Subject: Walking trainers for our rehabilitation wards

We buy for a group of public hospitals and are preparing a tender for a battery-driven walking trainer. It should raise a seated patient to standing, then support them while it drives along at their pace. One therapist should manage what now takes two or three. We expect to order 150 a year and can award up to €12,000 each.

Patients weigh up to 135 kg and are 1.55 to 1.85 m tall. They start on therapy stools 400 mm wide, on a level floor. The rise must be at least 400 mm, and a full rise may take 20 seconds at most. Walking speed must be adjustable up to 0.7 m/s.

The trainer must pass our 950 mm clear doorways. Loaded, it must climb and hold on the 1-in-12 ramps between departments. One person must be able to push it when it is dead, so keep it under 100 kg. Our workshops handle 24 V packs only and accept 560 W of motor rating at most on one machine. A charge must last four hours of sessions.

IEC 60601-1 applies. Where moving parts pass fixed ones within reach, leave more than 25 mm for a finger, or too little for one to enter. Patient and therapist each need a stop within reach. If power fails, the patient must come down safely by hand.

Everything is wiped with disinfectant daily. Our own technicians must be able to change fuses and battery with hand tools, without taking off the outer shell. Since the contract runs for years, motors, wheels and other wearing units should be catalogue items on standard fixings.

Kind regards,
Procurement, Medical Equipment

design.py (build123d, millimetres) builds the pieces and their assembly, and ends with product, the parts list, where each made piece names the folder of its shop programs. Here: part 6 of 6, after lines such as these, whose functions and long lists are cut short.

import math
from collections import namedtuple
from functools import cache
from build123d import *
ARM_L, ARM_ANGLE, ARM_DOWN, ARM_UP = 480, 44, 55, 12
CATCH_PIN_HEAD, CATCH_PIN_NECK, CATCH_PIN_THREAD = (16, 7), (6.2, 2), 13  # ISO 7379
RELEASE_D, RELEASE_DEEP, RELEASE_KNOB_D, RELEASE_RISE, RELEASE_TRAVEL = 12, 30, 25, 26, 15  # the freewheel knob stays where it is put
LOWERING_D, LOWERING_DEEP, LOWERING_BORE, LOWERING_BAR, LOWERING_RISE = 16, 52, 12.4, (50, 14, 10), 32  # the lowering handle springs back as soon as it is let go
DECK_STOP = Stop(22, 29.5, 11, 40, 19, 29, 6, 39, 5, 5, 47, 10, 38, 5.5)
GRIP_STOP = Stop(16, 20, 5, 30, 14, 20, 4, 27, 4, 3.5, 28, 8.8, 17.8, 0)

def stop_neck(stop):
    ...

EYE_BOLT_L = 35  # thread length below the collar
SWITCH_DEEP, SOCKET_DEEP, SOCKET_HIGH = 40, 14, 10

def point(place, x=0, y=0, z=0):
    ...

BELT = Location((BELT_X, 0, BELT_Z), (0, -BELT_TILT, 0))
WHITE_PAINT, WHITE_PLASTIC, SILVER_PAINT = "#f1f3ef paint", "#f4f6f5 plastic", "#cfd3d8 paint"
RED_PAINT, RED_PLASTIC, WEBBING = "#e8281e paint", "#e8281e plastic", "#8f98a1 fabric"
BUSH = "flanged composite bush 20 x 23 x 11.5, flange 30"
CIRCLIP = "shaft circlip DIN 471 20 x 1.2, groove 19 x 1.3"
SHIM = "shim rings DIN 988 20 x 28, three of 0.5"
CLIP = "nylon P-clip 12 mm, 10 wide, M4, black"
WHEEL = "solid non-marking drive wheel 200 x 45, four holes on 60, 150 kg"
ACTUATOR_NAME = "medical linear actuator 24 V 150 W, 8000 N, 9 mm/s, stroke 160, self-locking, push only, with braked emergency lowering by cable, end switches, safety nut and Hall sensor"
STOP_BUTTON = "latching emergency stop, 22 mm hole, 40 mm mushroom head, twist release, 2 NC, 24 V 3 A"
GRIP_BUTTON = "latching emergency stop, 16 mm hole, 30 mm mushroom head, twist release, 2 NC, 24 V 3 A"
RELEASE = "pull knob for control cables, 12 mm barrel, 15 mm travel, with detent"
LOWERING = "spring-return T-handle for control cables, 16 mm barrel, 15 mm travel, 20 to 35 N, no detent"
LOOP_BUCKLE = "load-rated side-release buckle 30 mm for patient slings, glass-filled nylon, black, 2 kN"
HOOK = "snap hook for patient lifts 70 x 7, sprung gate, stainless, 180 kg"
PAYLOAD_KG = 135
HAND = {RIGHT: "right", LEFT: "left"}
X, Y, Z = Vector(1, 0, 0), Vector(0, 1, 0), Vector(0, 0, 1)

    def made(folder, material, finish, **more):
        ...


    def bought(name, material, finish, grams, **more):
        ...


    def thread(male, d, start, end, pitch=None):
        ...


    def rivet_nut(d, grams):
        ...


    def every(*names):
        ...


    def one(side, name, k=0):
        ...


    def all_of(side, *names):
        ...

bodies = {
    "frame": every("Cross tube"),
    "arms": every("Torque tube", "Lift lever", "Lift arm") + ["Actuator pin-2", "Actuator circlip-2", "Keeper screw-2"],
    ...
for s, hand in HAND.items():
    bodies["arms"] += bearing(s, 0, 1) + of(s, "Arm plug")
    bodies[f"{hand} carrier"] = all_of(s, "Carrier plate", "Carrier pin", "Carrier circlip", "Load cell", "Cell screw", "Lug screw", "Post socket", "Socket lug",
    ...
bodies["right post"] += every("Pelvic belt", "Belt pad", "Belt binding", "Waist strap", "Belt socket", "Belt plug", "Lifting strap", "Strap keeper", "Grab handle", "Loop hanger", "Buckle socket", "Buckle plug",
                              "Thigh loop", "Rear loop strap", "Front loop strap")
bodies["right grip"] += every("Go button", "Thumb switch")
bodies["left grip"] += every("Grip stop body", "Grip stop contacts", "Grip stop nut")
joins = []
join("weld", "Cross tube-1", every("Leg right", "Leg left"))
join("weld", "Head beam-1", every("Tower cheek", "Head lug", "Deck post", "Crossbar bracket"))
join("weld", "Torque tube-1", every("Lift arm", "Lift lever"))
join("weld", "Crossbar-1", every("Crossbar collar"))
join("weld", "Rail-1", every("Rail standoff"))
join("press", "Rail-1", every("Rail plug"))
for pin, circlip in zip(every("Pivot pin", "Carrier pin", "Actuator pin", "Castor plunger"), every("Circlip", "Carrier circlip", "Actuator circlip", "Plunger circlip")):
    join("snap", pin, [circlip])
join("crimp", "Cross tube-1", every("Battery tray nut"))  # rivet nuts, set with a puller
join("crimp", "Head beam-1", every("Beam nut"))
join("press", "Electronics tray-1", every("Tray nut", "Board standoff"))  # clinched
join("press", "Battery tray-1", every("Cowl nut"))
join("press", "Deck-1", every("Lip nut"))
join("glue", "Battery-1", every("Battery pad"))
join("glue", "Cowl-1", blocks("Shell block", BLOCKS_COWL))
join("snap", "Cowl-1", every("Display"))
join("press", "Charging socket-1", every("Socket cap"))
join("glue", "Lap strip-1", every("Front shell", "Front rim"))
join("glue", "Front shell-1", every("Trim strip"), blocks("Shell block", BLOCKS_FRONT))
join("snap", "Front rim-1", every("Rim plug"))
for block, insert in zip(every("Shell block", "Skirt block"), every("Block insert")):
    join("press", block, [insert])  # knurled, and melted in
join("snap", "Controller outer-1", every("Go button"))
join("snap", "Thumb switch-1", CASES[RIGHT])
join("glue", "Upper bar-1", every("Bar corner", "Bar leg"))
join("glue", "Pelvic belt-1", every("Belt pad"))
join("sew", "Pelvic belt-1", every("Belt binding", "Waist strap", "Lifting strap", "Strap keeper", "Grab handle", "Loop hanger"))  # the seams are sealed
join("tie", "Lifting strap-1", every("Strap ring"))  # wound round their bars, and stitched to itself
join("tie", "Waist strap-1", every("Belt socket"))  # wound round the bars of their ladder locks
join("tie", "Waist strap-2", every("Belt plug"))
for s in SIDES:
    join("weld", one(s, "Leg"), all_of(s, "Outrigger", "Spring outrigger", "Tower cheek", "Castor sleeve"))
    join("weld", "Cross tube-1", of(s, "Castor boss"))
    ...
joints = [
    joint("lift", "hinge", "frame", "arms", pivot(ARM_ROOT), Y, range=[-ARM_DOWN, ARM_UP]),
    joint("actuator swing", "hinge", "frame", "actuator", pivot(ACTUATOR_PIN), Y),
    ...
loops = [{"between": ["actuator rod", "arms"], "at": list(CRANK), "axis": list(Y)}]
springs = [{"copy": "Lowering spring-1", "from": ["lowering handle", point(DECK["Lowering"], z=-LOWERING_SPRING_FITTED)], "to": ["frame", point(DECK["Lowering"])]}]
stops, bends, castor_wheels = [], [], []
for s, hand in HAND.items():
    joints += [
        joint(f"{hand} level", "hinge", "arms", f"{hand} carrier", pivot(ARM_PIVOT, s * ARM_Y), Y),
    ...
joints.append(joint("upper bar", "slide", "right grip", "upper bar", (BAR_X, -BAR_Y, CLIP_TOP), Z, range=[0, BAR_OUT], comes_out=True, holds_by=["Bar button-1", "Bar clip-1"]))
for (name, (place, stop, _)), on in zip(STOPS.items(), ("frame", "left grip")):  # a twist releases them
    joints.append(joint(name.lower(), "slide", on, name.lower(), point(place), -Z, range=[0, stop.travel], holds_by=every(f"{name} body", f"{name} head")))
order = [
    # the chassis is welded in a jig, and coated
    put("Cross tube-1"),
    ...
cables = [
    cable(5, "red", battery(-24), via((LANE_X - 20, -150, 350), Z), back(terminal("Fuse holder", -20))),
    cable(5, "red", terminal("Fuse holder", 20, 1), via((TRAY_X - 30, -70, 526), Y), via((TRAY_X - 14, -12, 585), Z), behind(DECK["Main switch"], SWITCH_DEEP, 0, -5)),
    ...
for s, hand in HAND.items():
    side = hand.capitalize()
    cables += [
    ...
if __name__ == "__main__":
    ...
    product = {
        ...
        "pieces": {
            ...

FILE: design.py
            "Motor screw": {"bought": "ISO7380 M8x16"},
            "Wheel hub": made("wheel_hub", "steel C45", "blackened steel"),
            "Hub washer": bought("shaft end washer 6.4 x 24 x 2", "mild steel", "zinc steel", 6.6),
            "Hub screw": {"bought": "ISO4762 M6x16"},
            "Wheel centre": bought(WHEEL, "aluminium", "aluminium", 570),
            "Wheel tyre": bought(WHEEL, "rubber", "grey", 620),
            "Wheel screw": {"bought": "ISO4762 M6x16"},
            "Lift arm": made("lift_arm", "structural steel S355", WHITE_PAINT),
            "Levelling link": made("levelling_link", "structural steel S355", WHITE_PAINT),
            "Link nut": rivet_nut(4, 1.1),
            "Link clip": bought(CLIP, "pa6", "black plastic", 0.95, flexible=True),
            "Link clip screw": {"bought": "ISO7380 M4x12"},
            "Torque tube": made("torque_tube", "structural steel S355", WHITE_PAINT),
            "Lift lever": made("lift_lever", "structural steel S355", WHITE_PAINT),
            "Pivot boss": made("pivot_boss", "mild steel S235", WHITE_PAINT),
            "Pivot bush": bought(BUSH, "mild steel strip with sintered bronze and PTFE lining", "tin-plated steel", 12),
            "Arm plug": bought("ribbed tube plug 50 x 20", "LDPE", WHITE_PLASTIC, 4),
            "Tube plug": bought("domed ribbed tube plug 40 x 20, head 9 high", "LDPE", WHITE_PLASTIC, 6),
            "Pin boss": made("pin_boss", "mild steel S235", WHITE_PAINT),
            "Pivot pin": made("pivot_pin", "steel C45", "zinc steel"),
            "Pin set screw": {"bought": "ISO4026 M4x6"},
            "Head shim": bought(SHIM, "steel", "steel", 3.5),
            "Seat shim": bought(SHIM, "steel", "steel", 3.5),
            "Circlip": bought(CIRCLIP, "spring steel", "blackened spring steel", 1.3),
            "Actuator housing": bought(ACTUATOR_NAME, "plastic, aluminium and steel", "light grey plastic", 2600),
            "Actuator rod": bought(ACTUATOR_NAME, "stainless steel", "chrome", 600),

            "Actuator pin": made("actuator_pin", "steel C45", "zinc steel"),
            "Keeper screw": {"bought": "ISO7380 M4x8"},
            "Actuator circlip": bought("shaft circlip DIN 471 16 x 1, groove 15.2 x 1.1", "spring steel", "blackened spring steel", 0.76),
            "Carrier plate": made("carrier_plate", "structural steel S355", WHITE_PAINT),
            "Carrier pin": made("carrier_pin", "structural steel S355", WHITE_PAINT),
            "Carrier circlip": bought(CIRCLIP, "spring steel", "blackened spring steel", 1.3),
            "Crossbar": made("crossbar", "mild steel S235", WHITE_PAINT),
            "Crossbar collar": made("crossbar_collar", "mild steel S235", WHITE_PAINT),
            "Crossbar screw": {"bought": "ISO7380 M8x16"},
            "Load cell": bought("side-mounted single-point load cell 500 kg, safe to 150%, 2 mV/V, 5 V", "stainless steel", "stainless steel", 520),
            "Cell screw": {"bought": "ISO7380 M8x30"},
            "Lug screw": {"bought": "ISO7380 M8x30"},
            "Catch shim": bought("shim ring DIN 988 8 x 14 x 1", "steel", "steel", 0.8),
            "Catch plate": made("catch_plate", "structural steel S355", "zinc steel"),
            "Catch screw": {"bought": "ISO7380 M8x16"},
            "Catch pin": bought("shoulder screw ISO 7379 10 x 10, M8, 12.9", "alloy steel", "blackened steel", 20, threads=[thread(True, 8, (0, 0, -CATCH_PIN_NECK[1]), (0, 0, -CATCH_PIN_THREAD))]),
            "Battery tray": made("battery_tray", "steel DC01", WHITE_PAINT),
            "Battery": bought("LiFePO4 battery pack 24 V 20 Ah, 40 A, with protection board and thermistor", "plastic and cells", "black plastic", 5400),
            "Battery pad": made("battery_pad", "foam", "black foam"),
            "Battery tray screw": {"bought": "ISO7380 M6x16"},
            "Electronics tray": made("electronics_tray", "galvanised steel DX51D", "zinc steel"),
            "Tray screw": {"bought": "ISO7380 M5x16"},
            "Wheel driver": bought("two-channel dc motor driver 24 V, 2 x 15 A, 30 A peak, with encoder inputs", "aluminium", "black anodised aluminium", 320),
            "Lift driver": bought("reversing dc motor driver 24 V 10 A, with current limit", "aluminium", "black anodised aluminium", 110),
            "Contactor": bought("dc contactor 50 A, coil 24 V 4 W", "pa6", "black plastic", 190),
            "Fuse holder": bought("fuse holder with 40 A strip fuse, 32 V", "pa6", "black plastic", 45),
            "Unit screw": {"bought": "ISO7380 M4x8"},
            "Branch fuses": bought("blade fuse block, three separate ways: 10 A, 10 A and 3 A, 32 V", "pa6", "black plastic", 50),
            "Tray nut": {"bought": "CLINCH M4"},
            "Cowl nut": {"bought": "CLINCH M4"},
            "Cable clip": bought(CLIP, "pa6", "black plastic", 0.95, flexible=True),
            "Leg clip screw": {"bought": "ISO7380 M4x12"},
            "Tray clip screw": {"bought": "ISO7380 M4x8"},
            "Board standoff": {"bought": "STANDOFF M3x10"},
            "Control board": made("control_board", "FR4", "green"),
            "Board screw": {"bought": "ISO7045 M3x6"},
            "Stop button body": bought(STOP_BUTTON, "pa6", "yellow plastic", 14, threads=[thread(True, DECK_STOP.d, (0, 0, -stop_neck(DECK_STOP)), (0, 0, -0.5), 1.5)]),
            "Stop button head": bought(STOP_BUTTON, "pa6", "red plastic", 14),
            "Stop button contacts": bought(STOP_BUTTON, "pa6", "grey plastic", 28),
            "Stop button nut": bought(STOP_BUTTON, "pa6", "grey plastic", 4, threads=[thread(False, DECK_STOP.d, (0, 0, -DECK_STOP.nut_h), (0, 0, 0), 1.5)]),
            "Release barrel": bought(RELEASE, "brass", "nickel", 22, threads=[thread(True, RELEASE_D, (0, 0, 0), (0, 0, -12), 1)]),
            "Release knob": bought(RELEASE, "pa6 and steel", "black plastic", 12),
            "Release nut": bought("panel nut M12 x 1", "brass", "nickel", 3, threads=[thread(False, RELEASE_D, (0, 0, 0), (0, 0, -4), 1)]),
            "Lowering barrel": bought(LOWERING, "brass", "nickel", 42, threads=[thread(True, LOWERING_D, (0, 0, 0), (0, 0, -12), 1)]),
            "Lowering handle": bought(LOWERING, "pa6 and steel", RED_PLASTIC, 28),
            "Lowering spring": bought(LOWERING, "spring steel", "steel", 5),
            "Lowering nut": bought("panel nut M16 x 1", "brass", "nickel", 4, threads=[thread(False, LOWERING_D, (0, 0, 0), (0, 0, -4), 1)]),
            "Display": bought("snap-in touch panel 3.5 inch, 5 V 0.2 A, serial, front IP65", "ABS and glass", "black plastic", 110),
            "Main switch": bought("rotary battery switch 24 V 50 A, 22 mm hole", "pa6", "black plastic", 60, threads=[thread(True, 22, (0, 0, 0), (0, 0, -12), 1.5)]),
            "Main switch nut": bought("panel nut M22 x 1.5", "pa6", "black plastic", 2, threads=[thread(False, 22, (0, 0, 0), (0, 0, -4), 1.5)]),
            "Charging socket": bought("keyed charging socket 16 mm, 3 pins with drive inhibit, 29 V 7 A", "zinc alloy, nickel plated", "nickel", 13, threads=[thread(True, 16, (0, 0, 0), (0, 0, -SOCKET_DEEP), 1)]),
            "Socket cap": bought("push-on cap for a 16 mm socket", "rubber", "black rubber", 1),
            "Socket nut": bought("panel nut M16 x 1", "brass", "nickel", 4, threads=[thread(False, 16, (0, 0, 0), (0, 0, -4), 1)]),
            "Cowl": made("cowl", "ABS", WHITE_PLASTIC),
            "Cowl screw": {"bought": "ISO7380 M4x8"},
            "Deck": made("deck", "aluminium 5052-H32", WHITE_PAINT),
            "Lip nut": {"bought": "CLINCH M4"},
            "Deck screw": {"bought": "ISO7380 M5x12"},
            "Service panel": made("service_panel", "ABS", WHITE_PLASTIC),
            "Panel screw": {"bought": "ISO7380 M5x12"},
            "Inner cover": made("inner_cover", "aluminium 5052-H32", WHITE_PAINT),
            "Cover rim": made("cover_rim", "aluminium 5052-H32", WHITE_PAINT),
            "Nose cover": made("nose_cover", "aluminium 5052-H32", WHITE_PAINT),
            "Inner cover screw": {"bought": "ISO7380 M4x8"},
            "Nose cover screw": {"bought": "ISO7380 M4x8"},
            "Front shell": made("front_shell", "ABS", WHITE_PLASTIC),
            "Front rim": made("front_rim", "ABS", WHITE_PLASTIC),
            "Side shell right": made("side_shell_right", "ABS", WHITE_PLASTIC),
            "Side shell left": made("side_shell_left", "ABS", WHITE_PLASTIC),
            "Liner right": made("liner_right", "ABS", WHITE_PLASTIC),
            "Liner left": made("liner_left", "ABS", WHITE_PLASTIC),
            "Lap strip": made("lap_strip", "ABS", WHITE_PLASTIC),
            "Trim strip": made("trim_strip", "ABS", RED_PLASTIC),
            "Wheel ring": made("wheel_ring", "ABS", RED_PLASTIC),
            "Shell block": made("shell_block", "ABS", WHITE_PLASTIC),
            "Skirt block": made("skirt_block", "ABS", WHITE_PLASTIC),
            "Block insert": {"bought": "INSERT M5x8"},
            "Front screw": {"bought": "ISO4762 M5x10"},
            "Bracket screw": {"bought": "ISO7380 M5x12"},
            "Liner screw": {"bought": "ISO7380 M5x12"},
            "Liner frame screw": {"bought": "ISO10642 M4x16"},
            "Liner plug": bought("snap-in bumper plug for a 10 mm hole", "LDPE", "black plastic", 0.8),
            "Rim plug": bought("snap-in plug for a 6 mm hole", "LDPE", WHITE_PLASTIC, 0.3),
            "Rail": made("rail", "mild steel S235", RED_PAINT),
            "Rail standoff": made("rail_standoff", "mild steel S235", RED_PAINT),
            "Rail plug": bought("ribbed plug for tube 25 x 2", "LDPE", RED_PLASTIC, 3),
            "Rail screw": {"bought": "ISO7380 M8x40"},
            "Leg cover": made("leg_cover", "aluminium 5052-H32", WHITE_PAINT),
            "Skirt nut": {"bought": "CLINCH M4"},
            "Leg cover screw": {"bought": "ISO7380 M6x16"},
            "Toe cheek inner": made("toe_cheek_inner", "ABS", WHITE_PLASTIC),
            "Toe cheek outer": made("toe_cheek_outer", "ABS", WHITE_PLASTIC),
            "Toe band": made("toe_band", "ABS", WHITE_PLASTIC),
            "Toe shelf": made("toe_shelf", "ABS", WHITE_PLASTIC),
            "Toe screw": {"bought": "ISO7380 M5x16"},
            "Post socket": made("post_socket", "structural steel S355", SILVER_PAINT),
            "Socket lug": made("socket_lug", "structural steel S355", SILVER_PAINT),
            "Post right": made("post_right", "structural steel S355", "chrome"),
            "Post left": made("post_left", "structural steel S355", "chrome"),
            "Post plug": made("post_plug", "aluminium 6061-T6", "anodised aluminium"),
            "Post pin": bought("ball lock pin 6 x 30, button head, stainless, 16 kN double shear", "stainless steel 304", "stainless steel", 12),
            "Stop screw": {"bought": "ISO4762 M5x12"},
            "Forearm tube": made("forearm_tube", "structural steel S355", "chrome"),
            "Forearm plug": bought("ribbed plug for tube 25 x 2.2", "LDPE", "grey plastic", 3),
            "Forearm screw": {"bought": "ISO7045 M3x6"},
            "Tube collar": made("tube_collar", "ABS", "black plastic"),
            "Pad plate": made("pad_plate", "structural steel S355", "chrome"),
            "Pad board": made("pad_board", "plywood", "birch"),
            "Pad foam": made("pad_foam", "foam", "grey foam"),
            "Pad cover": made("pad_cover", "leather", "#2c2e30 leather"),
            "Pad screw": {"bought": "WOOD 4x12"},
            "Clamp block": made("clamp_block", "aluminium 6061-T6", WHITE_PAINT),
            "Clamp screw": {"bought": "ISO7380 M6x40"},
            "Eye bolt": bought("long-shank eye bolt M8 x 35, grade 8, 200 kg each at any angle in the ring's plane", "forged alloy steel", "zinc steel", 55, threads=[thread(True, 8, (0, 0, -EYE_BOLT_L), (0, 0, 0))]),
            "Eye nut": {"bought": "ISO7040 M8"},
            "Bolster post": made("bolster_post", "structural steel S355", "chrome"),
            "Bolster post plug": bought("short ribbed plug for tube 22 x 3", "LDPE", "grey plastic", 1.5),
            "Bolster saddle": made("bolster_saddle", "aluminium 6061-T6", "anodised aluminium"),
            "Saddle screw": {"bought": "ISO7380 M5x12"},
            "Bolster screw": {"bought": "ISO4762 M6x40"},
            "Bolster plate": made("bolster_plate", "aluminium 6061-T6", "aluminium"),
            "Bolster foam": made("bolster_foam", "foam", "grey foam"),
            "Bolster cover": made("bolster_cover", "fabric", "#77797a leather"),  # polyurethane-coated stretch cloth, cut flat and pulled over the foam; the seam is sealed
            "Grip tube": made("grip_tube", "structural steel S355", "chrome"),
            "Snap button": bought("tube snap button 6 mm, double, 3.5 high, for 20 mm tube", "spring steel", "zinc steel", 4.9, flexible=True),
            "Hand grip": made("hand_grip", "rubber EPDM", "black rubber"),
            "Bar clip": made("bar_clip", "aluminium 6061-T6", "black anodised aluminium"),
            "Clip pin": bought("spring pin ISO 8752 4 x 40", "spring steel", "blackened spring steel", 2.4),
            "Controller outer": made("controller_outer", "PA12", "black plastic"),
            "Controller inner": made("controller_inner", "PA12", "black plastic"),
            "Stop case outer": made("stop_case_outer", "PA12", "black plastic"),
            "Stop case inner": made("stop_case_inner", "PA12", "black plastic"),
            "Case screw": {"bought": "TAPPING 2.9x19"},
            "Grip stop body": bought(GRIP_BUTTON, "pa6", "yellow plastic", 5, threads=[thread(True, GRIP_STOP.d, (0, 0, -stop_neck(GRIP_STOP)), (0, 0, -0.5), 1)]),
            "Grip stop head": bought(GRIP_BUTTON, "pa6", "red plastic", 6),
            "Grip stop contacts": bought(GRIP_BUTTON, "pa6", "grey plastic", 5),
            "Grip stop nut": bought(GRIP_BUTTON, "pa6", "grey plastic", 1.5, threads=[thread(False, GRIP_STOP.d, (0, 0, -GRIP_STOP.nut_h), (0, 0, 0), 1)]),
            "Cord bush": bought("strain relief bushing, hole 8 x 7.3, round cord 3.8", "pa6", "black plastic", 0.54),
            "Go button": bought("snap-in push button 12 mm, momentary, 24 V 0.5 A", "pa6", "#9be8c0 plastic", 3),
            "Thumb switch": bought("snap-in four-way thumb switch 12 mm, 5 V", "pa6", "black plastic", 4),
            "Upper bar": made("upper_bar", "aluminium 6063-T6", WHITE_PAINT),
            "Bar corner": made("bar_corner", "PA12", "black plastic"),
            "Bar leg": made("bar_leg", "aluminium 6063-T6", "anodised aluminium"),
            "Bar button": bought("tube snap button 6 mm, double, 3 high, for 25 mm square tube", "spring steel", "zinc steel", 5.2, flexible=True),
            "Bar leg plug": bought("ribbed tube plug 25 x 25", "LDPE", "grey plastic", 2),
            "Pelvic belt": made("pelvic_belt", "fabric", "#9da5aa fabric"),  # polyester coated with polyurethane, as all the webbing
            "Belt socket": bought("side-release buckle 50 mm, adjustable at both ends, acetal, black", "pom", "black plastic", 12),
            "Belt plug": bought("side-release buckle 50 mm, adjustable at both ends, acetal, black", "pom", "black plastic", 10),
            "Waist strap": made("waist_strap", "fabric", WEBBING),
            "Lifting strap": made("lifting_strap", "fabric", "#6fe8bb fabric"),
            "Loop hanger": made("loop_hanger", "fabric", WEBBING),
            "Buckle socket": bought(LOOP_BUCKLE, "PA6-GF30", "black plastic", 11),
            "Buckle plug": bought(LOOP_BUCKLE, "PA6-GF30", "black plastic", 10),
            "Thigh loop": made("thigh_loop", "fabric", WEBBING),
            "Rear loop strap": made("rear_loop_strap", "fabric", WEBBING),
            "Front loop strap": made("front_loop_strap", "fabric", WEBBING),
            "Grab handle": made("grab_handle", "fabric", WEBBING),
            "Belt pad": made("belt_pad", "foam", "#8f98a1 leather"),  # closed-cell, faced with the bolsters' coated cloth
            "Belt binding": made("belt_binding", "fabric", "#a5ecd2 fabric"),
            "Strap keeper": made("strap_keeper", "fabric", WEBBING),
            "Strap ring": bought("welded D-ring for 40 mm webbing, 6 mm wire, stainless, 250 kg", "stainless steel 316", "stainless steel", 32),
            "Snap hook": bought(HOOK, "stainless steel 316", "stainless steel", 35),
            "Hook gate": bought(HOOK, "stainless steel 316", "stainless steel", 10),
        },
        "bodies": bodies,
        "joins": joins,
        "joints": joints,
        "loops": loops,
        "stops": stops,
        "springs": springs,
        "bends": bends,
        "slings": [["Lifting strap-1", "right post", "left post"]],
        "rolls": {"along": list(X), "wheels": [[f"{hand} wheel", one(s, "Wheel tyre")] for s, hand in HAND.items()] + castor_wheels},
        "drives": [
            # 8 kN on a lever of 101 at the top, and of 145 where the arms are level; the rated patient takes 5.2 kN at the most. The brake is the self-locking spindle.
            {"joint": "lift", "by": every("Actuator housing", "Actuator rod"), "rated": 800, "peak": 1150, "speed": 3.8, "brake": True},
            *({"joint": f"{hand} wheel", "by": all_of(s, "Gearmotor case", "Gearmotor shaft"), "rated": 14, "peak": 30, "speed": 720, "brake": True} for s, hand in HAND.items()),
        ],
        "tools": [{"on": "Lifting strap-1", "at": point(BELT), "payload_kg": PAYLOAD_KG}],
        "carries": [{"on": every("Eye bolt"), "newtons": round(PAYLOAD_KG * 9.81)}],  # belt, bolsters and pads share this load
        "cables": cables,
        "order": order,
        "show": [
            {"move": {"roll": -300}, "seconds": 1},
            {"move": {"lift": -ARM_DOWN}, "seconds": 1.5},
            {"move": {"lift": 0}, "seconds": 2},
            {"move": {"roll": -200, **{f"{hand} {end} swivel": 180 for hand in HAND.values() for end in ("rear", "front")}}, "seconds": 0.6},
            {"move": {"roll": 500}, "seconds": 2, "steady": True},
        ],
        "spec": {"grams": 93000, "volts": 24, "watts": 560, "run_hours": 4},
    }
